To the design office

We run chemistry and microfluidics laboratories and need a single-channel syringe pump for the bench. It must push or draw the plunger of one ordinary disposable syringe at a set speed, for hours if need be. We expect to take 1,000 a year.

Our syringes have barrels 7 to 29 mm in outside diameter, with flanges and thumb rests up to 4 mm thick. A full one has its thumb rest 140 mm out from the barrel flange, and the plunger must travel 120 mm. We need 140 N to infuse and 60 N to withdraw, commanded steps of 0.2 micrometre or less, and up to 100 mm/min. If the power fails, the plunger must stay where it is. Staff change syringes many times a day, so the drive must be quick to position by hand, with no more than 20 N of finger force.

Bench space is short: 320 mm wide, 240 mm deep, and 200 mm high at any setting, not counting syringe and cables. One person carries it between benches, so keep it under 4.5 kg. Water and solvents get spilt on it, and it is wiped down with 70% ethanol.

It runs on 100 to 240 V through a standard C13 cord and must satisfy IEC 61010-1. Our foot switch cable ends in a 9-pin D plug, and our RS-485 line in bare wires.

The maker is a sheet-metal and machining shop. It has no injection moulding, and one fitter assembles each pump with hand tools.

# The design

**What the brief asks of the structure**

I design for 157 N of thrust and 70 N of pull, which leaves 12% and 17% in hand. The syringe must lie above whatever drives it, so every newton also tries to tip the moving block. A stalled motor pushes harder than a running one, so the stall is the worst load on the metal.

**1. The mechanism sits on top of the electronics**

The keypad slope takes 115 × cos 35° = 94 mm of depth and the mechanism 84 mm. With the 90 mm deep main board behind them, the pump would be 268 mm deep, against 240 allowed. So the mechanism stands on a deck 85 mm above the bench, with the board and motor below it and the supply under the keypad. The price is a wet deck over live parts, which decides much of what follows.

**2. The motor hangs under the deck and drives by belt**

A motor in line with the screw would stand among the spills and turn the screw 1:1. With 200 steps and 16 microsteps, that is 1/3,200 = 0.31 micrometre, too coarse. Pulleys of 16 and 30 teeth give 1/6,000 = 0.17 micrometre with the same driver, and 1.875 times the torque. At 100 mm/min the motor turns at 188 rev/min.

**3. A fine screw that locks itself**

The screw is 10 mm stainless with 1 mm lead. Its lead angle is about 1.9°, so any friction above 0.034 keeps the screw from turning back without power. A ball screw would waste less torque but could run back.

- The motor gives 0.42 N m at 1.7 A, so 136 N mm at the 0.55 A I set. That is 255 N mm at the screw.
- With a poor screw efficiency of 0.14, thrust is 255 × 2π × 0.14 = 224 N. With good grease it is nearer 300 N, which I take as the stall load.
- The widest barrel lies 32.5 mm above the screw. Bush friction then takes about a fifth of the thrust, leaving some 175 N.

**4. A half nut, so that the pusher slides by hand**

With a fixed nut, running back 120 mm at full speed takes 72 s at every syringe change. Instead, a brass half nut crosses the pusher and meshes with the far side of the screw. A spring holds it in, and a 3 mm press on a button frees it.

The thread flanks lean only 5°, so 157 N at the screw pushes the nut out with 157 × tan 5° = 13.7 N, against the spring's 14.4 N. An ordinary 30° flank would need 91 N of spring, far beyond the 20 N allowed. The button takes 14.4 to 18 N.

**5. Guiding a block that is pushed off centre**

Two 6 mm hardened rods, 60 mm apart, carry the pusher on four dry bushes. The bushes sit at its ends, 19.5 mm apart between centres. With the widest barrel the plunger is 32.5 mm above the screw, so a 300 N stall puts 300 × 32.5 / 19.5 / 2 = 250 N on each bush, or 7 MPa.

The end block, pusher and holder are milled from 6061 aluminium. Together they hold about 0.31 dm³ of metal; steel would add 1.6 kg and break the mass limit.

**6. One cradle for every barrel**

Exchangeable cradles get lost, so a 90° V groove takes all sizes, and a sprung bar presses the barrel into it. The bar comes down into a pocket in the holder and rises 19 mm above its place on a 17 mm barrel, so it clamps 5 to 32 mm. When lifted, it swings aside.

For withdrawal, a stainless bracket holds the barrel flange and a stainless plate holds the thumb rest. They open to 6.8 and 5.5 mm. Both slide on slots under finger knobs, so they suit any thickness up to that without shims.

**7. A closed load path that doesn't rely on the thin deck**

Thrust runs from pusher through syringe to holder, then back through a 4.76 mm aluminium plate under the deck to the end block and its bearing. The locked rods and the clamped 1.21 mm deck help, but I don't count on them. The left bearing is shut in on the screw by shoulder, spacer and pulley and takes thrust both ways; in withdrawal only its press fit and retaining compound hold it in the block. The right one floats.

**8. Keeping liquid out and earth continuous**

- The shell's corners and its seam are welded, and a ridge 5 mm above the deck keeps spills off the keys.
- What runs off the deck's rear edge would pass the switch and inlet and could give someone a shock. So a lip 5 mm high is welded along that edge and turns spills to the sides.
- Gaskets of 0.5 mm aramid paper lie under both blocks, and an O-ring seals the clamp post. The end block's sealed bearing closes the way into the belt slot.
- The supply sits under the console, away from the wet deck.
- The inlet's earth wire has its own nut on a stud in the pan. From there one wire goes to the supply and one to a stud in the deck.

**9. Stopping**

A collar on the front rod sets the end of travel. The pusher meets it and the motor stalls. A disc with 12 holes on the motor shaft then stops chopping a light beam, and the controller cuts the current.

**Making 1,000 a year**

- Cover, console, pan and motor bracket: laser-cut and bent DC01 steel, coated. The rear lip is a flat strip of the same sheet. Clinched threads serve the thin sheet, and holes stay clear of bends.
- Mechanism base: laser-cut 5052 plate, drilled and tapped.
- Blocks: milled and anodised, with round pocket corners.
- Plunger plate, flange bracket, clamp bar: 304 stainless, laser-cut, the first two also bent, then tumbled.
- Screw, half nut, button, clamp post, collar, dial: turned, with milling where needed.
- Keypad film: thermoformed PET, which needs no mould of the kind the shop lacks.
- Bought: motor, belt, pulleys, bearings, rods, bushes, knobs, display, 24 V 25 W supply, mains switch, connectors.

**Order of assembly**

1. Press studs and standoffs into the shell parts; weld and coat the shell; hang the mechanism base on its studs.
2. Press the bushes into the pusher, and fit spring, half nut and button. Pass the rods through, then the screw with the button pressed, and add the collar.
3. Build up the end block with its belt and the holder with its clamp, then close both on the rods and tighten the set screws of rods and pulley from below. Add the plunger plate.
4. Set the mechanism on its gaskets and screw it down from below, through base and deck. Fit the motor high in its slots, loop the belt on, and draw the motor down.
5. Fit display, keys, switch and earth post.
6. Fill the pan, wire it lying open beside the shell, and close.

**Check against the brief**

- Barrels 7 to 29 mm: met, 5 to 32 mm.
- Flanges and thumb rests of 4 mm: met, 6.8 and 5.5 mm.
- Thumb rest 140 mm out: met, 152 mm from pusher to the outer face of a 4 mm flange.
- Travel of 120 mm: met, 144 mm even with 4 mm flanges.
- Thrust of 140 N: about 175 N by calculation at the widest barrel, but above 130 N there, or about 165 N at the screw, only friction keeps the half nut in. The 140 N takes 178 N at the screw, which pushes the nut out with 178 × tan 5° = 15.6 N, 1.2 N more than the spring's 14.4 N. A friction of 1.2 / 178 = 0.007 in the nut's bore makes that up, and (300 × tan 5° − 14.4) / 300 = 0.04 does so at the 300 N stall; to be tested. If the nut slips, the flanks must lean under 2.7° (tan 2.7° < 14.4 / 300).
- Pull of 60 N: to be tested, once the grip of knobs and bearing seat is worked out. Both retainers hold by knob friction, the left bearing by its fit in the block, and the plate catches the largest thumb rests only along their lower rim.
- Step of 0.2 micrometre: met as commanded, 0.17 with 16 microsteps.
- 100 mm/min: not shown; 140 N at the widest barrel takes 178 / 224 × 136 = 108 N mm, and the 136 is a standstill figure. The motor's torque at 188 rev/min must be looked up, then tested under load.
- Holding without power: the lead angle locks the screw, but the half nut relies on the same friction as under thrust; not shown until that is tested.
- Finger force of 20 N: met with no thrust on the nut, 18 N; missed under thrust, which stays on the nut when the motor stops. With a friction of 0.2 both at the thread and in the nut's bore, the button takes 14.4 + 224 × (0.4 − tan 5°) = 84 N after a stall, so one function key makes the controller turn the screw back, and is pressed before the button; how far, and the force then left, are to be tested. With the power off, the miss stays open: the screw needs a hand wheel, or you must say whether release with the power on is enough.
- Size: met; 286 of 320 mm wide over the screw heads, 215 of 240 mm deep over the earth post, 172 of 200 mm high with the clamp fully raised.
- Mass under 4.5 kg: met by estimate, 4.0 kg.
- Spills and ethanol: to be tested, also whether any spill gets past the rear lip to the switch and inlet. The dial's bush still needs a seal, and I must ask which solvents you use: acetone attacks the polycarbonate pane.
- Mains range: the supply is ordered with 100 to 240 V input; to be tested. The C14 inlet takes your C13 cord.
- IEC 61010-1: to be tested; the danger to fingers between pusher and holder, at up to 300 N, must be assessed first.
- Foot switch and RS-485: met, with a 9-pin D socket and a screw-terminal plug.
- Running for hours: not shown; heat in the shell and wear of the half nut must be worked out and tried.
- One fitter with hand tools: needs a trial build; bushes, bearings and clamp bar take a hand-lever press.

Weak spots still open, as I must ask what lost motion and delay your doses allow:

- The thread has 0.06 mm of backlash and the nut 0.05 mm of play in its bore, both lost at each reversal.
- Under thrust the rods bend and the bushes take up their play, so the pusher leans back at the plunger and flow starts late.
- A nut that lands on the thread's crests drops in within one turn, so the line must be primed before a dose is counted.

The turning back of the screw belongs to the controller's program, which the model that follows doesn't include. Until it is tested, your finger force holds up the pump's release.

design.py (build123d, millimetres) builds the pieces and their assembly, and ends with product, the parts list, where each made piece names the folder of its shop programs. Part 1 of 3:

FILE: design.py
import math
from copy import deepcopy

from build123d import *


# Holes for screws and self-clinching fasteners
M3_CLEAR, M4_CLEAR, M4_LOOSE, M3_CLINCH, M4_CLINCH = 3.4, 4.5, 5.5, 4.2, 5.4

# Housing: x = 0 is its middle, y = 0 the lead screw's axis
WIDTH, FRONT, REAR = 280, -148, 50
FOOT_H, LIP, DECK = 6, 25, 85
SLOPE, SLOPE_L, RIDGE_L = 35, 115, 9
SHEET, BEND_R, CORNER_GAP, PAN_GAP = 1.21, 1.5, 0.2, 0.3  # the shell's corners and bend reliefs are welded shut with its seam
BEND_OUT = BEND_R + SHEET
FLOOR, WALL = FOOT_H + SHEET, REAR - SHEET  # inner faces of the pan's floor and the cover's rear wall
PAN_X, PAN_SIDE_H = WIDTH / 2 - SHEET - PAN_GAP, 18
PANEL = Plane((0, FRONT, LIP), (1, 0, 0), (0, -math.sin(math.radians(SLOPE)), math.cos(math.radians(SLOPE))))
RIDGE = PANEL.from_local_coords((0, SLOPE_L, 0))
SEAM = RIDGE.Y + (RIDGE.Z - DECK + SHEET) * math.tan(math.radians(SLOPE))  # where console and cover are welded
REAR_LIP_H = 5  # keeps spills off the mains switch and inlet
FEET = [(x, y) for x in (-120, 120) for y in (-125, 35)]
SIDE_SCREW = (-100, 16)  # y, z
VENTS = [(100, 10), (100, -70), (30, -80)]  # away from all that is live
PAN_TIES = {"rear": (-96, 22, 0), "supply": (-120, -38, 90),  # x, y and heading
            "front": (-80, -114, 0), "middle": (24, -114, 0), "board": (66, -56, 90)}

# Rear wall, as x and z
REAR_SCREWS = [(130, 24.5), (63, 24.5), (-51, 46), (-130, 24.5)]
INLET, INLET_PITCH, ROCKER, EARTH_POST, LABEL = (-15, 50), 40, (-108, 59), (121, 56), (-98, 23.5)
OPENING_X, OPENING_Z, OPENING_TOP = (54, -119.5), 40, 69.5
EARTH_POST_FLAT = 1.6  # keeps the user's earth post from turning; no protective wire ends on it
DSUB_FACE = WALL - SHEET
DSUB_X, DSUB_Y, DSUB_H, DSUB_PITCH, HEADER_X, HEADER_H = 33.5, DSUB_FACE - 9.5, 6.3, 25, -7.5, 3.7
LABEL_SIZE, LABEL_T = (40, 28), 0.1

# Front panel, as x and the distance up the slope
FILM, EMBOSS, KEY_PLAY = 0.28, 0.6, 0.1
OVERLAY_W, OVERLAY_V = 251, (13.5, 25, 99)
LCD, LCD_PITCH, LCD_DEPTH, WINDOW = (-70.5, 57.5), (88, 65), 10, (70, 35.5)
PANE, PANE_T = (80, 47), 2.4  # lies on the display's bezel
KEY, KEY_PITCH, KEY_ROW_PITCH, FIRST_KEY, FUNCTION_X = 13, 18, 15, (-14, 76), 43.5
ROWS = [FIRST_KEY[1] - i * KEY_ROW_PITCH for i in range(4)]
KEYS = [(FIRST_KEY[0] + i * KEY_PITCH, v) for v in ROWS for i in range(3)] + [(FUNCTION_X, v) for v in ROWS] + [(FUNCTION_X + 16, ROWS[3])]
KEY_ENDS = {12: (22, 13.5), 13: (12, 11), 14: (10, 17)}  # the upper and lower right corners of the slanted keys
RUN_KEY, KEY_TRAVEL = 15, 0.25
DIAL, DIAL_D, DIAL_H, DIAL_CHAMFER, DIAL_GAP, DIAL_TURN = (85, 53.5), 40, 9.5, 0.8, 1.7, 15
DIAL_BORE_D, DIAL_BORE_L, DIAL_SCREW_H, DIAL_SCREW_SINK = 6, 8.2, 4, (3.4, 10)
ENCODER_BUSH_D, ENCODER_BUSH_L = 7, 7  # the panel's hole steadies it
TICK_W, TICK_L, TICK_DEPTH = 0.8, 7, 0.3

# Electrics
PCB, KEY_BOARD_DEPTH, MAIN_BOARD_H = 1.6, 12, 8
KEY_BOARD, KEY_BOARD_SIZE = (43, 53.5), (130, 76)
KEY_BOARD_HOLES = [(u, v) for u in (-5, 51) for v in (20.5, 86.5)] + [(103, 32), (103, 75)]
MAIN_BOARD, MAIN_BOARD_SIZE, MAIN_BOARD_PITCH = (12, 2), (100, 90), (90, 66)
BOARD_TOP = FOOT_H + MAIN_BOARD_H + PCB
SUPPLY, SUPPLY_PITCH = (-62, -78), 55  # under the console, clear of the wet deck
EARTH_STUD, DECK_STUDS, STUD_L = (-52, 30), [(-124, 38), (100, -36)], 16  # the deck's studs carry the mechanism base; the first earths the shell
RING_T, LOCK_T, NUT_H = 0.8, 0.5, 3.2  # ring terminal, serrated washer and nut; the washers' seats are masked from the coat
TERMINAL, TERMINAL_PITCH = (31, -3.45, 15), 7.62  # the middle one of the supply's five screws
INLET_TABS, INLET_L, ROCKER_TABS, ROCKER_L = {"live": (7, 3), "neutral": (-7, 3), "earth": (0, 7)}, 24, (0, 7), 12.5
MOTOR_NETS, SENSOR_NETS = "B2 B1 A1 A2".split(), "+5V STALL GND".split()
LCD_NETS, LCD_PINS = "GND +5V LCD_CS LCD_DATA LCD_CLOCK GND BACKLIGHT GND".split(), (1, 2, 4, 5, 6, 15, 19, 20)
KEY_NETS = "+5V GND ROW1 ROW2 ROW3 ROW4 COL1 COL2 COL3 COL4 COL5 DIAL_A DIAL_B".split()

# Mains switch: a sprung plunger in the rocker's stem rides over the contact blade's fulcrum and tips it
ROCKER_R, ROCKER_TILT, ROCKER_WELL = 8.3, 10, (16.9, 11.3)
ROCKER_T, ROCKER_PIVOT, ROCKER_STEM = 2, 1, (6, 4, 8.5)
TOGGLE_D, TOGGLE_L, TOGGLE_PLAY, TOGGLE_TRAVEL = 2.5, 5, 0.1, 0.5  # the plunger is greased
TOGGLE_SPRING_D, TOGGLE_SPRING_WIRE, TOGGLE_SPRING_FREE, TOGGLE_SPRING_RATE = 2.4, 0.35, 7.5, 2.2
BLADE_L, BLADE_W, BLADE_T, BLADE_TILT, BLADE_PLAY, CONTACT_L = 15, 4.8, 0.5, 8, 0.4, 2
CRADLE_L, CRADLE_H, CRADLE_ANGLE, CHAMBER_FLOOR, FULCRUM_Z, FULCRUM_RIB = 5.5, 3.5, 60, -11, -9.5, 0.8
TOGGLE_RISE = (ROCKER_PIVOT - FULCRUM_Z) * math.cos(math.radians(BLADE_TILT)) - BLADE_T - TOGGLE_D / 2  # from the nose's centre to the pivot, square to the blade
TOGGLE_SPRING_L = TOGGLE_RISE / math.cos(math.radians(ROCKER_TILT + BLADE_TILT)) + TOGGLE_D / 2 - TOGGLE_L

# Mechanism; heights are above the blocks' soles
GASKET_T, GASKET_RIM = 0.5, 0.5  # seals each block to the deck, round all its openings
SOLE = DECK + GASKET_T
SPAN, DEPTH, AXIS_H, EDGE_R, EDGE_BREAK = 273, 84, 12, 5, 0.4
END_L, END_H, END_R, HOLDER_L, HOLDER_H = 25.5, 26, 4, 66, 37
PUSHER_X, PUSHER_L, PUSHER_H, PUSHER_GAP, PUSHER_CHAMFER = -21, 25.5, 47, 2, 1.2
END_X, HOLDER_X, AXIS_Z = END_L - SPAN / 2, SPAN / 2 - HOLDER_L, SOLE + AXIS_H  # the blocks' inner faces
ROD_D, ROD_L, ROD_Y, ROD_BORE_L, ROD_LOCK = 6, 200, 30, 10.5, 5
BUSH_D, BUSH_L, SCREW_HOLE = 8, 6, 11
BEARING_D, BEARING_SEAT, BEARING_L, JOURNAL_D, BEARING_RELIEF = 19, 18.99, 6, 8, 16  # 698-2RS ball bearing, N7 seat, retaining compound
SPACER_L, END_GAP = 1.5, 0.5  # shoulder, spacer and pulley shut the end block's bearing in; the holder's floats
SCREW_D, LEAD, SCREW_L, LAND, RELIEF_L, RELIEF_D = 10, 1, HOLDER_X - END_X - END_GAP, 2.5, 3, 8.6
THREAD_ANGLE, THREAD_TIP, THREAD_DEPTH = 10, 0.48, 0.55  # modified square form of screw and half nut alike, greased
DRIVE_END, FREE_END, SCREW_FLAT, SCREW_FLAT_X = 23, 7, 3.5, (-14.5, -7.5)
BELT_POCKET, BELT_POCKET_X, BELT_POCKET_H, POCKET_R = (16.8, 32), -15.6, 24, 5
END_SCREWS = [(x, s * y) for x, y in ((-19, 31), (-6, 21)) for s in (-1, 1)]
HOLDER_SCREWS = [(x, s * y) for x, y in ((15, 15), (58, 31)) for s in (-1, 1)]
TAP_DEPTH = 11
BASE_T, BASE_SIZE = 4.76, (274, 90)
BASE_Z = DECK - SHEET - BASE_T
BASE_TIE, PANEL_TIE = (-58, -34), (-50, 104)

# Half nut, along y from the screw's axis
NUT_D, PLAY, NUT_Y, NUT_BORE_Y = 13, 0.05, (-45, 10), 15
NUT_MINOR, NUT_MAJOR = 9, 10.06  # leaves 0.06 of backlash
NUT_RELIEF_D, NUT_RELIEF_Y, RELEASE = 10.6, 1.2, 3
NUT_SLOT_W, NUT_SPRING_D, NUT_SPRING_WIRE, NUT_SPRING_L, NUT_SPRING_BORE = 6.6, 8, 0.8, 14, 9
BUTTON_D, BUTTON_L, BUTTON_CHAMFER = 15.5, 6, 0.8
BUTTON_STUD, BUTTON_PITCH, BUTTON_STUD_L, BUTTON_HOLE_L, BUTTON_RELIEF = 5, 0.8, 7.5, 11.5, (1.3, 3.8)  # set with thread-locker

# Syringe holding
V_HALF, BARREL_D, BORE_D, FLANGE_T, THUMB_T = 13, 17, 14.5, 1.8, 1.5
SYRINGE_Z = SOLE + HOLDER_H - V_HALF + BARREL_D / 2 * math.sqrt(2)
PLATE_T, PLATE_R, PLATE_W, PLATE_H, PLATE_OPEN, SLOT_W = 1.9, 2, 64, 30.5, 4, 4.4
ARM_H, ARM_W, ARM_L, ARM_TAB, RECESS_L, RECESS_W = 23, 13, 28, 7, 34, 13.4
SIDE_KNOB_X, BRACKET_OPEN = 13, 5
RECESS_DEPTH, ARM_PLAY, COLLAR_PLAY = 0.8, 0.2, 0.3
ARM_Y = DEPTH / 2 - RECESS_DEPTH + ARM_PLAY + PLATE_T  # the arms' outer faces
MOUTH_CHAMFER, MOUTH_X = 1.3, -1  # clears the bracket's bends
POST, POST_D, POST_SEAT, POST_POCKET_D = (30, 24), 7, 5, 13  # from the holder's inner face
CLAMP_POCKET, CLAMP_POCKET_Y, CLAMP_FLOOR, CLAMP_POCKET_R = 17, (-13, 36), 30, 3.5
BAR_T, BAR_W, BAR_Y, CLAMP_LIFT = 2.28, 14, (-35, 10), 19
BAR_Z = SYRINGE_Z + BARREL_D / 2
POST_L, POST_STEP_D, POST_HEAD_D, POST_HEAD_L = BAR_Z - SOLE - POST_SEAT + CLAMP_LIFT, 9, 12.5, 2
BAR_BORE, SPIGOT_D, SPIGOT_L = 6, 6.04, 2.1  # the bar is pressed on and keeps the post in; its knob is set with thread-locker
SEAL_H, SEAL_GROOVE_D, SEAL_GROOVE_W = 9, 9.5, 2  # O-ring 7 x 1.5 in the post's guide
CLAMP_SPRING_D, CLAMP_SPRING_WIRE, CLAMP_SPRING_L = 11.5, 0.9, 40
POST_SPRING_SEAT = POST_L + CLAMP_SPRING_L - CLAMP_LIFT
COLLAR_X, COLLAR_D, COLLAR_L, COLLAR_BORE, COLLAR_CHAMFER = 58.4, 20, 8, 6.1, 0.5
KNOB_H, KNOB_STUD_L = 21, 10
THRUST, PULL = 157, 70  # newtons, to infuse and to withdraw; the motor's current limit stalls the pusher at 210 to 300

# Belt drive, set to 14 N a side, its screws with thread-locker
MOTOR_TEETH, SCREW_TEETH, BELT_PITCH, BELT_CENTRES, BELT_T = 16, 30, 2, 55.82, 0.63
BELT_CORD = 0.14  # the pitch line lies 0.14 outside the tooth tips
MOTOR_X, MOTOR_Y, MOTOR_PITCH = -110, -12, 31  # NEMA 17 face
MOTOR_Z = AXIS_Z - math.sqrt(BELT_CENTRES**2 - MOTOR_Y**2)
BELT_X, BELT_SLOT, BELT_SLOT_Y = END_X - 19, (8, 32), -4
MOUNT_T, MOUNT_R, MOUNT_W, MOUNT_L, MOUNT_SIDE = 1.9, 2, 70, 30, 22
BELT_SLACK, BELT_TAKE_UP, WASHER_T = 3.5, 1, 0.5  # the motor slides up and down by these
MOUNT_SCREWS = [(x, y) for x in (10, 22) for y in (-27.5, 27.5)]
SENSOR_SCREWS = [(-28, z) for z in (-6, 6)]
DISC_D, DISC_T, DISC_HUB_D, DISC_HUB_L, DISC_HOLES, DISC_HOLE_R, DISC_HOLE_D, MOTOR_SHAFT_D = 30, 1, 13, 5, 12, 13, 2, 5

UP = (Align.CENTER, Align.CENTER, Align.MIN)
DOWN = (Align.CENTER, Align.CENTER, Align.MAX)
BACK = Plane((0, REAR, 0), (1, 0, 0), (0, -1, 0))  # sketches in x and z, extruded inward


def folded(points, radius, thickness):
    """The section of a bent sheet; the metal lies to the left of the points."""
    with BuildSketch(mode=Mode.PRIVATE) as section:
        with BuildLine():
            FilletPolyline(*points, radius=radius)
            offset(amount=thickness, side=Side.LEFT)
        make_face()
    return section.sketch


def turned(*profile):
    """A round body about z, from radii and heights."""
    with BuildPart(mode=Mode.PRIVATE) as body:
        with BuildSketch(Plane.XZ):
            Polygon(*profile, align=None)
        revolve(axis=Axis.Z)
    return body.part


def on_slope(v, depth=0):
    point = PANEL.from_local_coords((0, v, -depth))
    return point.Y, point.Z


def facing(x, y, z, way):
    return Plane((x, y, z), z_dir=way).location


# ---- Housing

def make_cover():
    half, left, right = WIDTH / 2, *OPENING_X
    with BuildPart() as cover:
        with BuildSketch(Plane.XZ.offset(-SEAM)):
            add(folded([(half, FOOT_H), (half, DECK), (-half, DECK), (-half, FOOT_H)], BEND_OUT, SHEET))
        extrude(amount=SEAM - REAR + BEND_OUT)
        with BuildSketch(Plane.YZ):
            add(folded([(REAR, FOOT_H), (REAR, DECK), (SEAM, DECK)], BEND_OUT, SHEET))
        extrude(amount=half - BEND_OUT, both=True)
        with Locations((0, REAR - SHEET / 2, FOOT_H)):  # the rear wall laps the sides
            Box(WIDTH, SHEET, DECK - BEND_OUT - FOOT_H, align=UP)
        with Locations(*[(s * (half - SHEET / 2), WALL - CORNER_GAP - 2, FOOT_H) for s in (-1, 1)]):
            Box(SHEET, 4, DECK - BEND_OUT - FOOT_H, align=UP)
        with BuildSketch(BACK):
            x = INLET[0]
            Polygon((left, 0), (left, OPENING_Z), (x + 33.5, OPENING_Z), (x + 16.5, OPENING_TOP), (x - 16.5, OPENING_TOP),
                    (x - 33.5, OPENING_Z), (right, OPENING_Z), (right, 0), align=None)
            with Locations(*REAR_SCREWS):
                Circle(M4_LOOSE / 2)
            with Locations(EARTH_POST):
                Circle(2.15)
                with Locations((0, EARTH_POST_FLAT + 1.15)):
                    Rectangle(4, 2, mode=Mode.SUBTRACT)
            with Locations(ROCKER):
                Rectangle(19.2, 13)
        extrude(amount=SHEET, mode=Mode.SUBTRACT)
        with BuildSketch(Plane.XY.offset(DECK)):
            add(deck_holes())
            with Locations(*DECK_STUDS):
                Circle(2)
        extrude(amount=-SHEET, mode=Mode.SUBTRACT)
    return cover.part


def make_rear_lip():
    """Stands on the deck, just ahead of the rear bend."""
    with BuildPart() as lip:
        Box(WIDTH - 2 * BEND_OUT, SHEET, REAR_LIP_H, align=UP)
        fillet(lip.edges().filter_by(Axis.Y).group_by(Axis.Z)[-1], 2)
    return lip.part


def block_screws():
    return [(END_X + x, y) for x, y in END_SCREWS] + [(HOLDER_X + x, y) for x, y in HOLDER_SCREWS]


def deck_holes():
    with BuildSketch(mode=Mode.PRIVATE) as holes:
        with Locations(*block_screws()):
            Circle(M4_CLEAR / 2)
        with Locations((HOLDER_X + POST[0], POST[1])):
            Circle(POST_POCKET_D / 2 + 1)
        with Locations((BELT_X, BELT_SLOT_Y)):
            RectangleRounded(*BELT_SLOT, 2)
    return holes.sketch


def lcd_holes():
    return [(LCD[0] + i * LCD_PITCH[0] / 2, LCD[1] + j * LCD_PITCH[1] / 2) for i in (-1, 1) for j in (-1, 1)]


def make_console():
    half, inset = WIDTH / 2, SHEET + CORNER_GAP
    low, high = BEND_OUT * math.tan(math.radians(90 - SLOPE) / 2), SLOPE_L - BEND_OUT  # the flat part of the slope
    ridge = Plane(RIDGE, (1, 0, 0), PANEL.y_dir)
    with BuildPart() as console:
        with BuildSketch(Plane.YZ):
            add(folded([on_slope(SLOPE_L, RIDGE_L), on_slope(SLOPE_L), (FRONT, LIP), (FRONT, FOOT_H)], BEND_OUT, SHEET))
        extrude(amount=half - BEND_OUT, both=True)
        with BuildSketch(Plane(PANEL.from_local_coords((0, high, 0)), (1, 0, 0), -PANEL.y_dir)):
            add(folded([(half, -2 * BEND_OUT), (half, 0), (-half, 0), (-half, -2 * BEND_OUT)], BEND_OUT, SHEET))
        extrude(amount=high - low)
        with BuildSketch(Plane.YZ.offset(half), Plane.YZ.offset(SHEET - half)):  # cheeks
            Polygon((FRONT + inset, FOOT_H), (SEAM, FOOT_H), (SEAM, DECK - BEND_OUT), on_slope(SLOPE_L - inset, RIDGE_L + CORNER_GAP),
                    on_slope(SLOPE_L - inset, BEND_OUT), on_slope(0, BEND_OUT), (FRONT + inset, LIP - BEND_OUT), align=None)
        extrude(amount=-SHEET)
        with Locations((0, FRONT + SHEET / 2, FOOT_H)):  # lip and ridge lap the cheeks
            Box(WIDTH, SHEET, LIP - low - FOOT_H, align=UP)
        with Locations(ridge * Pos(0, (RIDGE_L + BEND_OUT) / 2)):
            Box(WIDTH, RIDGE_L - BEND_OUT, SHEET, align=DOWN)
        with BuildSketch(PANEL):
            with Locations(LCD):
                RectangleRounded(PANE[0] + 0.5, PANE[1] + 0.5, 1)
            with Locations(*KEYS):
                Circle(4)
            with Locations(DIAL):
                Circle(ENCODER_BUSH_D / 2 + 0.15)
            with Locations(*lcd_holes(), *KEY_BOARD_HOLES):
                Circle(M3_CLINCH / 2)
        extrude(amount=-SHEET, mode=Mode.SUBTRACT)
        with Locations(facing(0, *SIDE_SCREW, (1, 0, 0))):
            Cylinder(M4_LOOSE / 2, WIDTH, mode=Mode.SUBTRACT)
    return console.part


def board_holes():
    return [(MAIN_BOARD[0] + i * MAIN_BOARD_PITCH[0] / 2, MAIN_BOARD[1] + j * MAIN_BOARD_PITCH[1] / 2) for i in (-1, 1) for j in (-1, 1)]


def supply_holes():
    return [(SUPPLY[0] + s * SUPPLY_PITCH / 2, SUPPLY[1]) for s in (-1, 1)]


def inlet_holes():
    return [(INLET[0] + s * INLET_PITCH / 2, INLET[1]) for s in (-1, 1)]


def d_shape(width, height, radius):
    with BuildSketch(mode=Mode.PRIVATE) as shape:
        Trapezoid(width, height, 80, rotation=180)
        fillet(shape.vertices(), radius)
    return shape.sketch


def make_pan():
    flat, top, nose, x = PAN_X - BEND_OUT, FOOT_H + PAN_SIDE_H, FRONT + SHEET + 1, INLET[0]
    with BuildPart() as pan:
        with BuildSketch(Plane.XZ.offset(-nose)):
            add(folded([(-PAN_X, top), (-PAN_X, FOOT_H), (PAN_X, FOOT_H), (PAN_X, top)], BEND_OUT, SHEET))
        extrude(amount=nose - WALL + BEND_OUT)
        with BuildSketch(Plane.YZ):
            add(folded([(nose, FOOT_H), (WALL, FOOT_H), (WALL, top)], BEND_OUT, SHEET))
        extrude(amount=flat, both=True)
        with BuildSketch(BACK.offset(SHEET)):
            low, peak = OPENING_Z + 4, OPENING_TOP + 4
            Polygon((-flat, top), (flat, top), (flat, low), (x + 50, low), (x + 22, peak), (x - 22, peak), (x - 54, low), (-flat, low), align=None)
        extrude(amount=SHEET)
        with BuildSketch(BACK.offset(SHEET)):
            with Locations(INLET):  # IEC 60320 C14 inlet with fuse
                RectangleRounded(27.5, 32, 2)
            with Locations(*inlet_holes()):
                Circle(M3_CLINCH / 2)
            with Locations(*REAR_SCREWS):
                Circle(M4_CLINCH / 2)
            with Locations((DSUB_X, BOARD_TOP + DSUB_H)):  # 9-pin D socket, rear-mounted, and its posts
                add(d_shape(21.6, 11.4, 3))
                SlotCenterToCenter(DSUB_PITCH, 3.2)
            with Locations((HEADER_X, BOARD_TOP + HEADER_H)):
                Rectangle(23, 8.4)
        extrude(amount=SHEET, mode=Mode.SUBTRACT)
        with BuildSketch(Plane.XY.offset(FOOT_H)):
            with Locations(*FEET, *board_holes()):
                Circle(M3_CLINCH / 2)
            with Locations(*supply_holes()):
                Circle(M3_CLEAR / 2)
            with Locations(EARTH_STUD):
                Circle(2)
            with Locations(*VENTS), GridLocations(8, 0, 7, 1):
                SlotOverall(36, 3, rotation=90)
            with Locations(*[Pos(x, y) * Rot(0, 0, heading) for x, y, heading in PAN_TIES.values()]), GridLocations(0, 6, 1, 2):
                SlotOverall(6, 2)  # a cable tie goes round the bridge between these
        extrude(amount=SHEET, mode=Mode.SUBTRACT)
        with Locations(facing(0, *SIDE_SCREW, (1, 0, 0))):
            Cylinder(M4_CLINCH / 2, WIDTH, mode=Mode.SUBTRACT)
    return pan.part


def make_label():
    with BuildPart() as label:
        with BuildSketch():
            RectangleRounded(*LABEL_SIZE, 1.5)
        extrude(amount=LABEL_T)
    return label.part


# ---- Front panel

def overlay_outline():
    (bottom, side, top), half = OVERLAY_V, OVERLAY_W / 2
    with BuildSketch(mode=Mode.PRIVATE) as outline:
        with BuildLine():
            Polyline((half, side), (half, top), (-half, top), (-half, side))
            ThreePointArc((-half, side), (0, bottom), (half, side))
        make_face()
        fillet(outline.vertices().group_by(Axis.Y)[0], 11)
        fillet(outline.vertices().group_by(Axis.Y)[-1], 3)
        with Locations(LCD):
            RectangleRounded(*WINDOW, 1, mode=Mode.SUBTRACT)
        with Locations(DIAL):
            Circle(ENCODER_BUSH_D / 2 + 0.3, mode=Mode.SUBTRACT)
    return outline.sketch


def embossed(top):
    """The panel's face with its keys raised, as a block whose upper face lies at top."""
    h = KEY / 2
    with BuildPart(mode=Mode.PRIVATE) as block:
        with Locations((0, SLOPE_L / 2, top)):
            Box(WIDTH, SLOPE_L, 10, align=DOWN)
        for i, key in enumerate(KEYS):
            upper, lower = KEY_ENDS.get(i, (h, h))
            corner = [(h, 1.5), (1.5, h)] if key == KEYS[-1] else [(upper, h)]
            with BuildSketch(Plane((*key, top))) as outline:
                Polygon((-h, -h), (lower, -h), *corner, (-h, h), align=None)
                fillet(outline.vertices(), 2.5)
            extrude(amount=EMBOSS, taper=45)
    return block.part


def make_overlay():
    with BuildPart() as overlay:
        add(embossed(FILM))
        add(embossed(0), mode=Mode.SUBTRACT)
        extrude(overlay_outline(), amount=FILM + EMBOSS + 1, dir=(0, 0, 1), mode=Mode.INTERSECT)
    return overlay.part


def make_pane():
    with BuildPart() as pane:
        with BuildSketch():
            RectangleRounded(*PANE, 1)
        extrude(amount=PANE_T)
    return pane.part


def make_dial():
    with BuildPart() as dial:
        Cylinder(DIAL_D / 2, DIAL_H, align=UP)
        chamfer(dial.edges().group_by(Axis.Z)[-1], DIAL_CHAMFER)
        Cylinder(DIAL_BORE_D / 2, DIAL_BORE_L, align=UP, mode=Mode.SUBTRACT)
        with Locations(facing(0, DIAL_D / 2, DIAL_SCREW_H, (0, 1, 0))):  # M3 set screw
            CounterBoreHole(1.5, DIAL_SCREW_SINK[0] / 2, DIAL_SCREW_SINK[1], DIAL_D / 2)
        with BuildSketch(Plane.XY.offset(DIAL_H)):
            with Locations((0, -DIAL_D / 2)):
                SlotCenterToCenter(2 * TICK_L, TICK_W, rotation=90)
        extrude(amount=-TICK_DEPTH, mode=Mode.SUBTRACT)
    return dial.part


def circuit_board(size, centre, holes):
    with BuildPart(mode=Mode.PRIVATE) as board:
        with BuildSketch():
            Rectangle(*size)
            with Locations(*[(x - centre[0], y - centre[1]) for x, y in holes]):
                Circle(1.6, mode=Mode.SUBTRACT)
        extrude(amount=PCB)
    return board.part


def make_key_board():
    with BuildPart() as board:
        add(circuit_board(KEY_BOARD_SIZE, KEY_BOARD, KEY_BOARD_HOLES))
        with BuildSketch():  # the encoder's lugs
            with Locations((DIAL[0] - KEY_BOARD[0], DIAL[1] - KEY_BOARD[1])), GridLocations(0, 11.2, 1, 2):
                SlotOverall(2.8, 1.5)
        extrude(amount=PCB, mode=Mode.SUBTRACT)
    return board.part


def make_main_board():
    return circuit_board(MAIN_BOARD_SIZE, MAIN_BOARD, board_holes() + [(DSUB_X + s * DSUB_PITCH / 2, DSUB_Y) for s in (-1, 1)])


# ---- Mechanism

def block_section(bottom, top, radius):
    with BuildSketch(mode=Mode.PRIVATE) as section:
        with Locations((0, (bottom + top) / 2)):
            Rectangle(DEPTH, top - bottom)
        fillet(section.vertices().group_by(Axis.Y)[-1], radius)
    return section.sketch


def block_bores(way, screws):
    """Bearing seat, rod bores, their set screws and the fixing screws of a block that lies toward way from x = 0."""
    with BuildPart(mode=Mode.PRIVATE) as bores:
        with Locations(facing(0, 0, AXIS_H, (way, 0, 0))):
            Cylinder(BEARING_SEAT / 2, BEARING_L, align=UP)
            Cylinder(BEARING_RELIEF / 2, BEARING_L + 2, align=UP)
        with Locations(*[facing(0, y, AXIS_H, (way, 0, 0)) for y in (-ROD_Y, ROD_Y)]):
            Cylinder(ROD_D / 2, ROD_BORE_L, align=UP)
        with Locations(*screws, (way * ROD_LOCK, -ROD_Y), (way * ROD_LOCK, ROD_Y)):
            Cylinder(2, TAP_DEPTH, align=UP)
    return bores.part


def gasket(x, length):
    with BuildPart(mode=Mode.PRIVATE) as paper:
        with BuildSketch():
            with Locations((x + length / 2, 0)):
                RectangleRounded(length + 2 * GASKET_RIM, DEPTH + 2 * GASKET_RIM, 1)
            add(deck_holes(), mode=Mode.SUBTRACT)
        extrude(amount=GASKET_T)
    return paper.part


def make_end_gasket():
    return gasket(END_X - END_L, END_L)


def make_holder_gasket():
    return gasket(HOLDER_X, HOLDER_L)


def make_end_block():
    with BuildPart() as block:
        with BuildSketch(Plane.YZ):
            add(block_section(0, END_H, END_R))
        extrude(amount=-END_L)
        with BuildSketch():
            with Locations((BELT_POCKET_X, 0)):
                RectangleRounded(*BELT_POCKET, POCKET_R)
        extrude(amount=BELT_POCKET_H, mode=Mode.SUBTRACT)
        add(block_bores(-1, END_SCREWS), mode=Mode.SUBTRACT)
    return block.part


def make_holder():
    with BuildPart() as block:
        with BuildSketch(Plane.YZ):
            add(block_section(0, HOLDER_H, EDGE_R))
            Polygon((0, HOLDER_H - V_HALF), (V_HALF, HOLDER_H), (-V_HALF, HOLDER_H), align=None, mode=Mode.SUBTRACT)
        extrude(amount=HOLDER_L)
        with BuildSketch(Plane.XY.offset(CLAMP_FLOOR)):  # lets the clamp bar down onto thin barrels
            with Locations((POST[0], sum(CLAMP_POCKET_Y) / 2)):
                RectangleRounded(CLAMP_POCKET, CLAMP_POCKET_Y[1] - CLAMP_POCKET_Y[0], CLAMP_POCKET_R)
        extrude(amount=HOLDER_H, mode=Mode.SUBTRACT)
        with BuildSketch(Plane.XZ.offset(DEPTH / 2), Plane.XZ.offset(RECESS_DEPTH - DEPTH / 2)):  # guides of the bracket's arms
            with Locations((0, ARM_H)):
                RectangleRounded(2 * RECESS_L, RECESS_W, CLAMP_POCKET_R)
        extrude(amount=-RECESS_DEPTH, mode=Mode.SUBTRACT)
        for s in (-1, 1):
            with BuildSketch(Plane((MOUTH_X, s * DEPTH / 2, ARM_H), (0, 0, 1), (0, -s, 0))):
                SlotCenterToCenter(ARM_W, 2 * (RECESS_DEPTH + MOUTH_CHAMFER - MOUTH_X))
            extrude(amount=RECESS_DEPTH + MOUTH_CHAMFER, taper=45, mode=Mode.SUBTRACT)
        with Locations(*[facing(SIDE_KNOB_X, s * (DEPTH / 2 - RECESS_DEPTH), ARM_H, (0, s, 0)) for s in (-1, 1)]):
            Hole(2, TAP_DEPTH)
        with Locations(facing(*POST, 0, (0, 0, -1))):
            CounterBoreHole(POST_D / 2, POST_POCKET_D / 2, POST_SEAT)
        with Locations((*POST, SEAL_H)):
            Cylinder(SEAL_GROOVE_D / 2, SEAL_GROOVE_W, mode=Mode.SUBTRACT)
        add(block_bores(1, HOLDER_SCREWS), mode=Mode.SUBTRACT)
    return block.part


def make_pusher():
    with BuildPart() as block:
        with BuildSketch(Plane.YZ):
            add(block_section(PUSHER_GAP, PUSHER_H, EDGE_R))
            with Locations((-ROD_Y, AXIS_H), (ROD_Y, AXIS_H)):
                Circle(BUSH_D / 2, mode=Mode.SUBTRACT)
            with Locations((0, AXIS_H)):
                Circle(SCREW_HOLE / 2, mode=Mode.SUBTRACT)
        extrude(amount=PUSHER_L / 2, both=True)
        chamfer([edge for face in block.faces().filter_by(Axis.X) for edge in face.outer_wire().edges()], PUSHER_CHAMFER)
        with Locations(facing(0, -DEPTH / 2, AXIS_H, (0, -1, 0))):
            CounterBoreHole(NUT_SPRING_BORE / 2, NUT_D / 2, DEPTH / 2 + NUT_BORE_Y, DEPTH / 2 + NUT_Y[1] + NUT_SPRING_L)
        with Locations((0, 0, PUSHER_H)):
            Hole(2, TAP_DEPTH)
    return block.part


def thread_groove(root, mouth):
    """One right-hand turn of the thread's groove, between two radii."""
    tip = THREAD_TIP / 2
    wide = tip + abs(mouth - root) * math.tan(math.radians(THREAD_ANGLE / 2))
    with BuildPart(mode=Mode.PRIVATE) as groove:
        with BuildSketch(Plane.XZ):
            Polygon((root, -tip), (mouth, -wide), (mouth, wide), (root, tip), align=None)
        sweep(path=Helix(LEAD, LEAD, root, mode=Mode.PRIVATE), is_frenet=True)
    return groove.part


def make_lead_screw():
    j, r, g, c, end = JOURNAL_D / 2, SCREW_D / 2, RELIEF_D / 2, EDGE_BREAK, SCREW_L + FREE_END
    first, last, turns = LAND + RELIEF_L, SCREW_L - LAND - RELIEF_L, 10
    with BuildPart(mode=Mode.PRIVATE) as threaded:
        Cylinder(r, turns * LEAD, align=UP)
        with Locations(*[(0, 0, (n - 1.5) * LEAD) for n in range(turns + 2)]):
            add(thread_groove(r - THREAD_DEPTH, r + 0.1), mode=Mode.SUBTRACT)
    with BuildPart() as screw:
        add(turned((0, -DRIVE_END), (j - c, -DRIVE_END), (j, c - DRIVE_END), (j, 0), (r, 0), (r, LAND), (g, LAND), (g, first), (0, first)))
        add(turned((0, last), (g, last), (g, SCREW_L - LAND), (r, SCREW_L - LAND), (r, SCREW_L), (j, SCREW_L), (j, end - c), (j - c, end), (0, end)))
        add([Pos(0, 0, first + n * turns * LEAD) * deepcopy(threaded.part) for n in range(round((last - first) / LEAD / turns))])
        with Locations((SCREW_FLAT + 1, 0, SCREW_FLAT_X[0])):  # for the pulley's set screw
            Box(2, JOURNAL_D, SCREW_FLAT_X[1] - SCREW_FLAT_X[0], align=UP, mode=Mode.SUBTRACT)
    return screw.part


def make_half_nut():
    with BuildPart() as nut:
        with Locations(facing(0, NUT_Y[0], 0, (0, 1, 0))):
            Cylinder((NUT_D - PLAY) / 2, NUT_Y[1] - NUT_Y[0], align=UP)
            Cylinder(BUTTON_STUD / 2, BUTTON_HOLE_L, align=UP, mode=Mode.SUBTRACT)
        with BuildSketch(Plane.YZ):
            Circle(NUT_MINOR / 2)
            with Locations((-(RELEASE + NUT_RELIEF_Y) / 2, 0)):  # the thread is left on the far side only
                SlotCenterToCenter(RELEASE - NUT_RELIEF_Y, NUT_RELIEF_D)
            with Locations((-ROD_Y - RELEASE / 2, 0)):  # the front rod keeps the nut in, and square
                SlotCenterToCenter(RELEASE, NUT_SLOT_W)
        extrude(amount=NUT_D, both=True, mode=Mode.SUBTRACT)
        with Locations(*[Plane.YZ.offset((n - NUT_D // 2 - 1.5) * LEAD).location * Rot(0, 0, 180) for n in range(NUT_D + 2)]):  # the screw's own form
            add(thread_groove(NUT_MAJOR / 2, NUT_MINOR / 2 - 0.1), mode=Mode.SUBTRACT)
    return nut.part


def make_button():
    with BuildPart() as button:
        Cylinder(BUTTON_D / 2, BUTTON_L, align=UP)
        chamfer(button.edges().group_by(Axis.Z)[-1], BUTTON_CHAMFER)
        Cylinder(BUTTON_STUD / 2, BUTTON_STUD_L, align=DOWN)
        with BuildSketch():  # thread relief
            Circle(BUTTON_STUD / 2)
            Circle(BUTTON_RELIEF[1] / 2, mode=Mode.SUBTRACT)
        extrude(amount=-BUTTON_RELIEF[0], mode=Mode.SUBTRACT)
    return button.part


def make_collar():
    with BuildPart() as collar:
        Cylinder(COLLAR_D / 2, COLLAR_L, align=UP)
        chamfer(collar.edges().filter_by(GeomType.CIRCLE), COLLAR_CHAMFER)
        Hole(COLLAR_BORE / 2)
        with Locations(facing(COLLAR_D / 2, 0, COLLAR_L / 2, (1, 0, 0))):
            Hole(2.5, COLLAR_D / 2)
    return collar.part


def make_plunger_plate():
    """Origin: on the pusher's top, under the knob."""
    face, notch = PUSHER_L / 2 + THUMB_T + PLATE_T, SYRINGE_Z - SOLE - PUSHER_H - 7.5
    with BuildPart() as plate:
        with BuildSketch(Plane.XZ):
            add(folded([(face, -PLATE_H), (face, PLATE_T), (-PUSHER_L / 2, PLATE_T)], PLATE_R + PLATE_T, PLATE_T))
        extrude(amount=PLATE_W / 2, both=True)
        with BuildSketch(Plane.YZ.offset(face)):  # thumb rests drop in here, and their stems lie in the V
            Polygon((-18, 5), (-18, notch + 16), (-2, notch), (2, notch), (18, notch + 16), (18, 5), align=None)
            with Locations((0, notch)):
                SlotCenterToCenter(3, 4, rotation=90)
            with Locations((0, AXIS_H - PUSHER_H)):
                Circle(SCREW_D / 2 + 1.5)
            with Locations((-ROD_Y, AXIS_H - PUSHER_H), (ROD_Y, AXIS_H - PUSHER_H)):  # the collar passes, and stops the pusher itself
                Circle(COLLAR_D / 2 + 1.5)
        extrude(amount=-9, mode=Mode.SUBTRACT)
        with BuildSketch():
            with Locations(((THUMB_T - PLATE_OPEN) / 2, 0)):
                SlotCenterToCenter(PLATE_OPEN + THUMB_T, SLOT_W)
        extrude(amount=PLATE_T, mode=Mode.SUBTRACT)
    return plate.part


def make_flange_bracket():
    """Origin: on the holder's inner face, at the height of the side knobs."""
    face, half, top, out = -FLANGE_T - PLATE_T, ARM_Y, HOLDER_H - ARM_H, PLATE_R + PLATE_T
    with BuildPart() as bracket:
        with BuildSketch():
            add(folded([(ARM_L - PLATE_T, half + ARM_TAB), (ARM_L - PLATE_T, half), (face, half), (face, -half),
                        (ARM_L - PLATE_T, -half), (ARM_L - PLATE_T, -half - ARM_TAB)], [PLATE_R, out, out, PLATE_R], PLATE_T))
        extrude(amount=top, both=True)
        with BuildSketch(Plane.YZ):
            with Locations((0, top / 2)):
                RectangleRounded(2 * (half - out) - 4, top, 2)
            Rectangle(2 * DEPTH, ARM_W)
            Polygon((-1, top - V_HALF + 2), (1, top - V_HALF + 2), (V_HALF - 1, top), (1 - V_HALF, top), align=None, mode=Mode.SUBTRACT)
            with Locations((0, AXIS_H - ARM_H)):
                Circle(SCREW_D / 2 + 1.5, mode=Mode.SUBTRACT)
            with Locations((-ROD_Y, AXIS_H - ARM_H), (ROD_Y, AXIS_H - ARM_H)):  # the collar passes, up to the holder
                Circle(COLLAR_D / 2 + COLLAR_PLAY, mode=Mode.SUBTRACT)
        extrude(amount=ARM_L, both=True, mode=Mode.INTERSECT)
        with BuildSketch(Plane.XZ):
            with Locations((SIDE_KNOB_X, 0)):
                SlotCenterToCenter(2 * BRACKET_OPEN, SLOT_W)
        extrude(amount=half, both=True, mode=Mode.SUBTRACT)
    return bracket.part


def make_clamp_bar():
    with BuildPart() as bar:
        with BuildSketch():
            with Locations((0, sum(BAR_Y) / 2)):
                RectangleRounded(BAR_W, BAR_Y[1] - BAR_Y[0], 2.5)
            Circle(BAR_BORE / 2, mode=Mode.SUBTRACT)
            with Locations((0, -POST[1] + 1)):  # the barrel's scale shows through
                SlotOverall(14, 8, rotation=90, mode=Mode.SUBTRACT)
        extrude(amount=BAR_T)
    return bar.part


def make_clamp_post():
    r, seat = (POST_D - PLAY) / 2, -POST_SPRING_SEAT
    with BuildPart() as post:
        add(turned((0, SPIGOT_L), (SPIGOT_D / 2, SPIGOT_L), (SPIGOT_D / 2, 0), (r, 0), (r, -POST_L), (POST_STEP_D / 2, -POST_L),
                   (POST_STEP_D / 2, seat), (POST_HEAD_D / 2, seat), (POST_HEAD_D / 2, seat - POST_HEAD_L), (0, seat - POST_HEAD_L)))
        Hole(2, KNOB_STUD_L)
    return post.part


def make_nut_spring():
    return ring(NUT_SPRING_D - 2 * NUT_SPRING_WIRE, NUT_SPRING_D, NUT_SPRING_L)


def make_clamp_spring():
    return ring(CLAMP_SPRING_D - 2 * CLAMP_SPRING_WIRE, CLAMP_SPRING_D, CLAMP_SPRING_L)


def mount_screws():
    return [(MOTOR_X + x, MOTOR_Y + y) for x, y in MOUNT_SCREWS]


def make_mechanism_base():
    with BuildPart() as base:
        with BuildSketch():
            RectangleRounded(*BASE_SIZE, 3)
            add(deck_holes(), mode=Mode.SUBTRACT)
            with Locations((BELT_X - 4, BELT_SLOT_Y)):
                RectangleRounded(BELT_SLOT[0] + 10, BELT_SLOT[1], 3, mode=Mode.SUBTRACT)
            with Locations(*mount_screws()):
                Circle(2, mode=Mode.SUBTRACT)
            with Locations(*DECK_STUDS):
                Circle(M4_CLEAR / 2, mode=Mode.SUBTRACT)
        extrude(amount=BASE_T)
    return base.part


def motor_holes():
    return [(i * MOTOR_PITCH / 2, j * MOTOR_PITCH / 2) for i in (-1, 1) for j in (-1, 1)]


def make_motor_bracket():
    """Origin: the middle of the motor's face."""
    top, slide = BASE_Z - MOTOR_Z, BELT_SLACK + BELT_TAKE_UP
    with BuildPart() as bracket:
        with BuildSketch(Plane.XZ):
            add(folded([(MOUNT_L, top), (-MOUNT_T, top), (-MOUNT_T, -MOUNT_SIDE)], MOUNT_R + MOUNT_T, MOUNT_T))
        extrude(amount=MOUNT_W / 2, both=True)
        with BuildSketch(Plane.YZ):
            with Locations((0, slide / 2 - BELT_TAKE_UP)):  # pushed up, the motor takes the belt; drawn down, it tightens it
                SlotCenterToCenter(slide, 22.3, rotation=90)
                with Locations(*motor_holes()):
                    SlotCenterToCenter(slide, M3_CLEAR, rotation=90)
            with Locations(*SENSOR_SCREWS):
                Circle(M3_CLINCH / 2)
            with Locations((MOUNT_SIDE, top - 10)):  # room for the mains switch's terminals
                RectangleRounded(MOUNT_W, 2 * top, 3, align=(Align.MIN, Align.MAX))
        extrude(amount=-MOUNT_T, mode=Mode.SUBTRACT)
        with BuildSketch(Plane.XY.offset(top)):
            with Locations(*MOUNT_SCREWS):
                Circle(M4_CLEAR / 2)
        extrude(amount=-MOUNT_T, mode=Mode.SUBTRACT)
    return bracket.part


def make_stall_disc():
    with BuildPart() as disc:
        Cylinder(DISC_HUB_D / 2, DISC_HUB_L, align=DOWN)
        Cylinder(DISC_D / 2, DISC_T, align=UP)
        Hole(MOTOR_SHAFT_D / 2)
        with PolarLocations(DISC_HOLE_R, DISC_HOLES):
            Hole(DISC_HOLE_D / 2)
        with Locations(facing(DISC_HUB_D / 2, 0, -DISC_HUB_L / 2, (1, 0, 0))):
            Hole(1.5, DISC_HUB_D / 2)
    return disc.part


# ---- Bought parts, to their catalogue sizes

def ring(bore, outside, length):
    return turned((bore / 2, 0), (outside / 2, 0), (outside / 2, length), (bore / 2, length))


def screw(d, length, head):
    """A cross-recessed pan head, a socket cap, a countersunk socket head or a set screw."""
    with BuildPart() as part:
        Cylinder(d / 2, length, align=DOWN)
        if head == "pan":
            across, top = {2.5: (5, 2.1), 3: (5.6, 2.4), 4: (8, 3.1)}[d]
            Cylinder(across / 2, top, align=UP)
            fillet(part.edges().group_by(Axis.Z)[-1], top / 2)
        elif head == "cap":
            top = d
            Cylinder({3: 5.5, 4: 7}[d] / 2, top, align=UP)
        else:
            top = 0
            if head == "sunk":
                Cone(d / 2, 1.12 * d, 0.62 * d, align=DOWN)
        with BuildSketch(Plane.XY.offset(top)):
            if head == "pan":
                Rectangle(d, d / 4)
                Rectangle(d / 4, d)
            else:
                RegularPolygon(d / 4 if head == "set" else d / 2.7, 6, major_radius=False)
        extrude(amount=-0.45 * d, mode=Mode.SUBTRACT)
    return part.part


def make_nut():
    with BuildPart() as nut:
        with BuildSketch():
            RegularPolygon(3.5, 6, major_radius=False)
            Circle(2, mode=Mode.SUBTRACT)
        extrude(amount=NUT_H)
    return nut.part


def clinch_nut(d, shank, outside, height):
    return turned((d / 2, -0.9), (shank / 2, -0.9), (shank / 2, 0), (outside / 2, 0), (outside / 2, height), (d / 2, height))


def blind_standoff(d, length):
    return turned((0, 0), (M3_CLINCH / 2, 0), (M3_CLINCH / 2, length), (d / 2, length), (d / 2, length - 7), (0, length - 7))


def make_knob():
    with BuildPart() as knob:
        add(turned((0, -KNOB_STUD_L), (2, -KNOB_STUD_L), (2, 0), (5, 0), (4.2, 5), (4.2, 9), (8.75, 14), (8.75, KNOB_H - 1),
                   (7.75, KNOB_H), (6, KNOB_H), (5.5, KNOB_H - 1), (0, KNOB_H - 1)))
        with PolarLocations(10, 8):
            Cylinder(2.2, KNOB_H, align=UP, mode=Mode.SUBTRACT)
    return knob.part


def make_motor():
    with BuildPart() as motor:
        Box(42.3, 42.3, 40, align=DOWN)
        chamfer(motor.edges().filter_by(Axis.Z), 4.5)
        Cylinder(11, 2, align=UP)
        with Locations(*motor_holes()):
            Hole(1.5, 4.5)
        with Locations((0, 0, 2)):
            Hole(MOTOR_SHAFT_D / 2 + 0.1, 9)
    return motor.part


def flatted_shaft(d, start, end, flat, flat_length):
    with BuildPart() as shaft:
        add(turned((0, start), (d / 2, start), (d / 2, end), (0, end)))
        with Locations((flat + d / 2, 0, end)):
            Box(d, d, flat_length, align=DOWN, mode=Mode.SUBTRACT)
    return shaft.part


def pitch_radius(teeth):
    return teeth * BELT_PITCH / (2 * math.pi)


def pulley(teeth, bore, hub_d, hub_l, flange_d, screw_d):
    """GT2 pulley, drawn without its teeth"""
    tip = pitch_radius(teeth) - BELT_CORD
    with BuildPart() as part:
        add(turned((bore / 2, 0), (hub_d / 2, 0), (hub_d / 2, hub_l), (flange_d / 2, hub_l + 0.01), (flange_d / 2, hub_l + 1), (tip, hub_l + 1),
                   (tip, hub_l + 8), (flange_d / 2, hub_l + 8), (flange_d / 2, hub_l + 9), (bore / 2, hub_l + 9)))
        with Locations(facing(0, 0, hub_l / 2, (1, 0, 0))):
            Cylinder(screw_d / 2, hub_d, align=UP, mode=Mode.SUBTRACT)
    return part.part


def make_belt():
    """The back of the GT2 belt, without its teeth"""
    with BuildPart() as belt:
        for grow, mode in ((BELT_T - BELT_CORD, Mode.ADD), (-BELT_CORD, Mode.SUBTRACT)):
            big, small = pitch_radius(SCREW_TEETH) + grow, pitch_radius(MOTOR_TEETH) + grow
            sin = (big - small) / BELT_CENTRES
            cos = math.sqrt(1 - sin**2)
            with BuildSketch():
                with BuildLine():
                    a = ThreePointArc((big * sin, big * cos), (-big, 0), (big * sin, -big * cos))
                    b = ThreePointArc((BELT_CENTRES + small * sin, -small * cos), (BELT_CENTRES + small, 0), (BELT_CENTRES + small * sin, small * cos))
                    Line(a @ 1, b @ 0)
                    Line(b @ 1, a @ 0)
                make_face()
            extrude(amount=3, both=True, mode=mode)
    return belt.part


def make_sensor():
    """Origin: on the motor bracket, at the motor's axis."""
    with BuildPart() as sensor:
        with Locations((-17.5, 0, 0)):
            Box(12, 6, 12, align=UP)
        with Locations((-13, 0, 3.9)):
            Box(8, 6, 4, align=UP, mode=Mode.SUBTRACT)
        with Locations((-27, 0, 0)):
            Box(9, 19, 2.5, align=UP)
        with Locations(*SENSOR_SCREWS):
            Hole(1.6)
    return sensor.part


def make_lcd():
    with BuildPart() as lcd:
        Box(93, 70, PCB, align=DOWN)
        with GridLocations(*LCD_PITCH, 2, 2):
            Hole(1.5)
        Box(83, 50, LCD_DEPTH - PANE_T, align=UP)
        Box(72, 40, LCD_DEPTH, align=UP, mode=Mode.SUBTRACT)
    return lcd.part


def make_encoder():
    with BuildPart() as body:
        Box(12, 13.2, 6.5, align=DOWN)
        Cylinder(ENCODER_BUSH_D / 2, ENCODER_BUSH_L, align=UP)
        with Locations((0, 0, ENCODER_BUSH_L)):
            Hole(3.05, ENCODER_BUSH_L + 3)
    return body.part


def make_key_switch():
    with BuildPart() as body:
        Box(6, 6, 3.5, align=UP)
        with Locations((0, 0, 3.5)):
            Hole(1.8, 2 + KEY_TRAVEL)
    return body.part


def make_supply():
    with BuildPart() as supply:
        with Locations((-7, 0, 0)):
            Box(64, 51, 28, align=UP)
        Box(78, 51, 1.5, align=UP)
        with Locations(TERMINAL[:2]):
            Box(12, 39.6, TERMINAL[2], align=UP)
            with GridLocations(0, TERMINAL_PITCH, 1, 6):  # barriers between the terminals
                Box(12, 1.5, 23, align=UP)
        with Locations((-7, 0, 28)), GridLocations(8, 8, 6, 4):
            Hole(2.5, 1)
        with GridLocations(SUPPLY_PITCH, 0, 2, 1):
            Cylinder(1.5, 2, align=UP, mode=Mode.SUBTRACT)
    return supply.part


def appliance_coupler(play):
    """IEC 60320 C13 and C14 outline."""
    w, h = 12.3 - play, 8.3 - play
    return Polygon((-w, -h), (w, -h), (w, h - 5), (w - 5, h), (5 - w, h), (-w, h - 5), align=None)


def make_inlet():
    with BuildPart() as inlet:
        with BuildSketch():
            Polygon((25, -2), (25, 2), (15, 18), (-15, 18), (-25, 2), (-25, -2), (-15, -18), (15, -18), align=None)
        extrude(amount=3)
        with BuildSketch():
            RectangleRounded(27.1, 31.6, 2.3)
        extrude(amount=-INLET_L)
        with BuildSketch(Plane.XY.offset(3)):
            with Locations((0, 5)):
                appliance_coupler(0)
        extrude(amount=-16.5, mode=Mode.SUBTRACT)
        with BuildSketch(Plane.XY.offset(3)):  # fuse drawer
            with Locations((0, -10.2)):
                Rectangle(24, 8)
                Rectangle(23, 7, mode=Mode.SUBTRACT)
        extrude(amount=-1.5, mode=Mode.SUBTRACT)
        with Locations(*[(*tab, -INLET_L) for tab in INLET_TABS.values()]):
            Box(0.8, 4.8, 8, align=DOWN)
        with Locations((0, 0, 3)), GridLocations(INLET_PITCH, 0, 2, 1):
            CounterSinkHole(1.7, 3.36, counter_sink_angle=90)
    return inlet.part

def make_cord_connector():
    with BuildPart() as connector:
        with BuildSketch():
            appliance_coupler(-0.02)
        extrude(amount=-16.5)
        with BuildSketch():
            RectangleRounded(27, 19, 3)
        extrude(amount=24, taper=5)
        add(turned((0, 24), (7, 24), (4.5, 44), (0, 44)))
        for z in (28, 32, 36, 40):
            with Locations((0, 0, z)):
                add(ring(8, 16, 1.2), mode=Mode.SUBTRACT)
    return connector.part


def make_rocker_housing():
    """Drawn as one with its terminals, which end inside as fulcrum and fixed contact"""
    stop = ROCKER_PIVOT - ROCKER_R * math.sin(math.asin(ROCKER_T / ROCKER_R) + math.radians(ROCKER_TILT))
    with BuildPart() as housing:
        Box(21, 15, 2, align=UP)
        chamfer(housing.faces().sort_by(Axis.Z)[-1].edges(), 0.5)
        Box(18.9, 12.7, ROCKER_L, align=DOWN)
        with BuildSketch(Plane.XZ):  # snaps
            Polygon((9.4, -0.8), (10.15, -2.9), (9.4, -8), align=None)
            mirror(about=Plane.YZ)
        extrude(amount=2.9, both=True)
        with Locations((0, 0, stop)):  # the rocker lands on this floor either way
            Box(*ROCKER_WELL, ROCKER_L, align=UP, mode=Mode.SUBTRACT)
        with Locations((0, 0, CHAMBER_FLOOR)):
            Box(ROCKER_WELL[0], BLADE_W + BLADE_PLAY, ROCKER_L, align=UP, mode=Mode.SUBTRACT)
            with GridLocations(0, BLADE_W, 1, 2):  # these stand in the blade's notches
                Box(FULCRUM_RIB, FULCRUM_RIB, FULCRUM_Z + 1 - CHAMBER_FLOOR, align=UP)
        with BuildSketch(Plane.XZ.shift_origin((0, 0, FULCRUM_Z))):  # fulcrum, fixed contact, and the rest opposite
            floor, contact = CHAMBER_FLOOR - FULCRUM_Z, [Vector(BLADE_L / 2 - x, CRADLE_H).rotate(Axis.Z, -BLADE_TILT) for x in (0, CONTACT_L)]
            Polygon((0, 0), (0, floor), (FULCRUM_RIB, floor), align=None)
            Polygon(*contact, *[(point.X, floor) for point in contact[::-1]], align=None)
            mirror(about=Plane.YZ)
        extrude(amount=(BLADE_W + BLADE_PLAY) / 2, both=True)
        with Locations(facing(0, 0, ROCKER_PIVOT, (0, 1, 0))):
            Cylinder(0.65, 12.2, mode=Mode.SUBTRACT)
        with Locations(*[(x, 0, -ROCKER_L) for x in ROCKER_TABS]):
            Box(0.8, 4.8, 7.5, align=DOWN)
    return housing.part


def make_rocker():
    with BuildPart() as rocker:
        with BuildSketch(Plane.XZ):
            Circle(ROCKER_R)
            Polygon((0, 1.3), (-ROCKER_R, 2.8), (-ROCKER_R, -ROCKER_T), (ROCKER_R, -ROCKER_T), (ROCKER_R, 2.8), align=None, mode=Mode.INTERSECT)
        extrude(amount=5.5, both=True)
        Cylinder(0.6, 12.1, rotation=(90, 0, 0))
        Box(*ROCKER_STEM, align=DOWN)
        Cylinder((TOGGLE_D + TOGGLE_PLAY) / 2, ROCKER_STEM[2], align=DOWN, mode=Mode.SUBTRACT)
    return rocker.part


def make_switch_plunger():
    with BuildPart() as plunger:
        Cylinder(TOGGLE_D / 2, TOGGLE_L - TOGGLE_D / 2, align=DOWN)
        with Locations((0, 0, TOGGLE_D / 2 - TOGGLE_L)):
            Sphere(TOGGLE_D / 2)
    return plunger.part


def make_switch_spring():
    return ring(TOGGLE_SPRING_D - 2 * TOGGLE_SPRING_WIRE, TOGGLE_SPRING_D, TOGGLE_SPRING_L)


def make_contact_blade():
    """Origin: on the fulcrum. If the contact sticks, the rocker's stem meets the cradle's flank and forces the blade over."""
    low, tip = CRADLE_L / 2, BLADE_L / 2
    high = low + CRADLE_H / math.tan(math.radians(CRADLE_ANGLE))
    with BuildPart() as blade:
        with BuildSketch(Plane.XZ):
            add(folded([(-tip, CRADLE_H), (-high, CRADLE_H), (-low, 0), (low, 0), (high, CRADLE_H), (tip, CRADLE_H)],
                       [BLADE_T, 2 * BLADE_T, 2 * BLADE_T, BLADE_T], BLADE_T))
        extrude(amount=BLADE_W / 2, both=True)
        with GridLocations(0, BLADE_W, 1, 2):
            Box(FULCRUM_RIB + BLADE_PLAY, FULCRUM_RIB + BLADE_PLAY, BLADE_T, align=UP, mode=Mode.SUBTRACT)
    return blade.part


def make_dsub():
    """Origin: on the flange, in the middle of the shell."""
    with BuildPart() as socket:
        Box(30.8, 2 * DSUB_H, 12.5, align=DOWN)
        extrude(d_shape(17.4, 7.9, 2), amount=6.2, dir=(0, 0, 1))
        with GridLocations(DSUB_PITCH, 0, 2, 1):
            Hole(1.5, 6)
        with Locations(*[((i - 4) * 1.385, 1.42 * (-1) ** i, 6.2) for i in range(9)]):
            Hole(0.6, 5)
    return socket.part


def make_jack_post():
    with BuildPart() as post:
        with BuildSketch():
            RegularPolygon(2.5, 6, major_radius=False)
        extrude(amount=4.8)
        Cylinder(1.5, 5, align=DOWN)
        with Locations((0, 0, 4.8)):
            Hole(1.4, 4)
    return post.part


def make_header():
    with BuildPart() as header:
        Box(22, 2 * HEADER_H, 9.2, align=DOWN)
        Box(11.6, 5.4, 6.5, align=DOWN, mode=Mode.SUBTRACT)
    return header.part
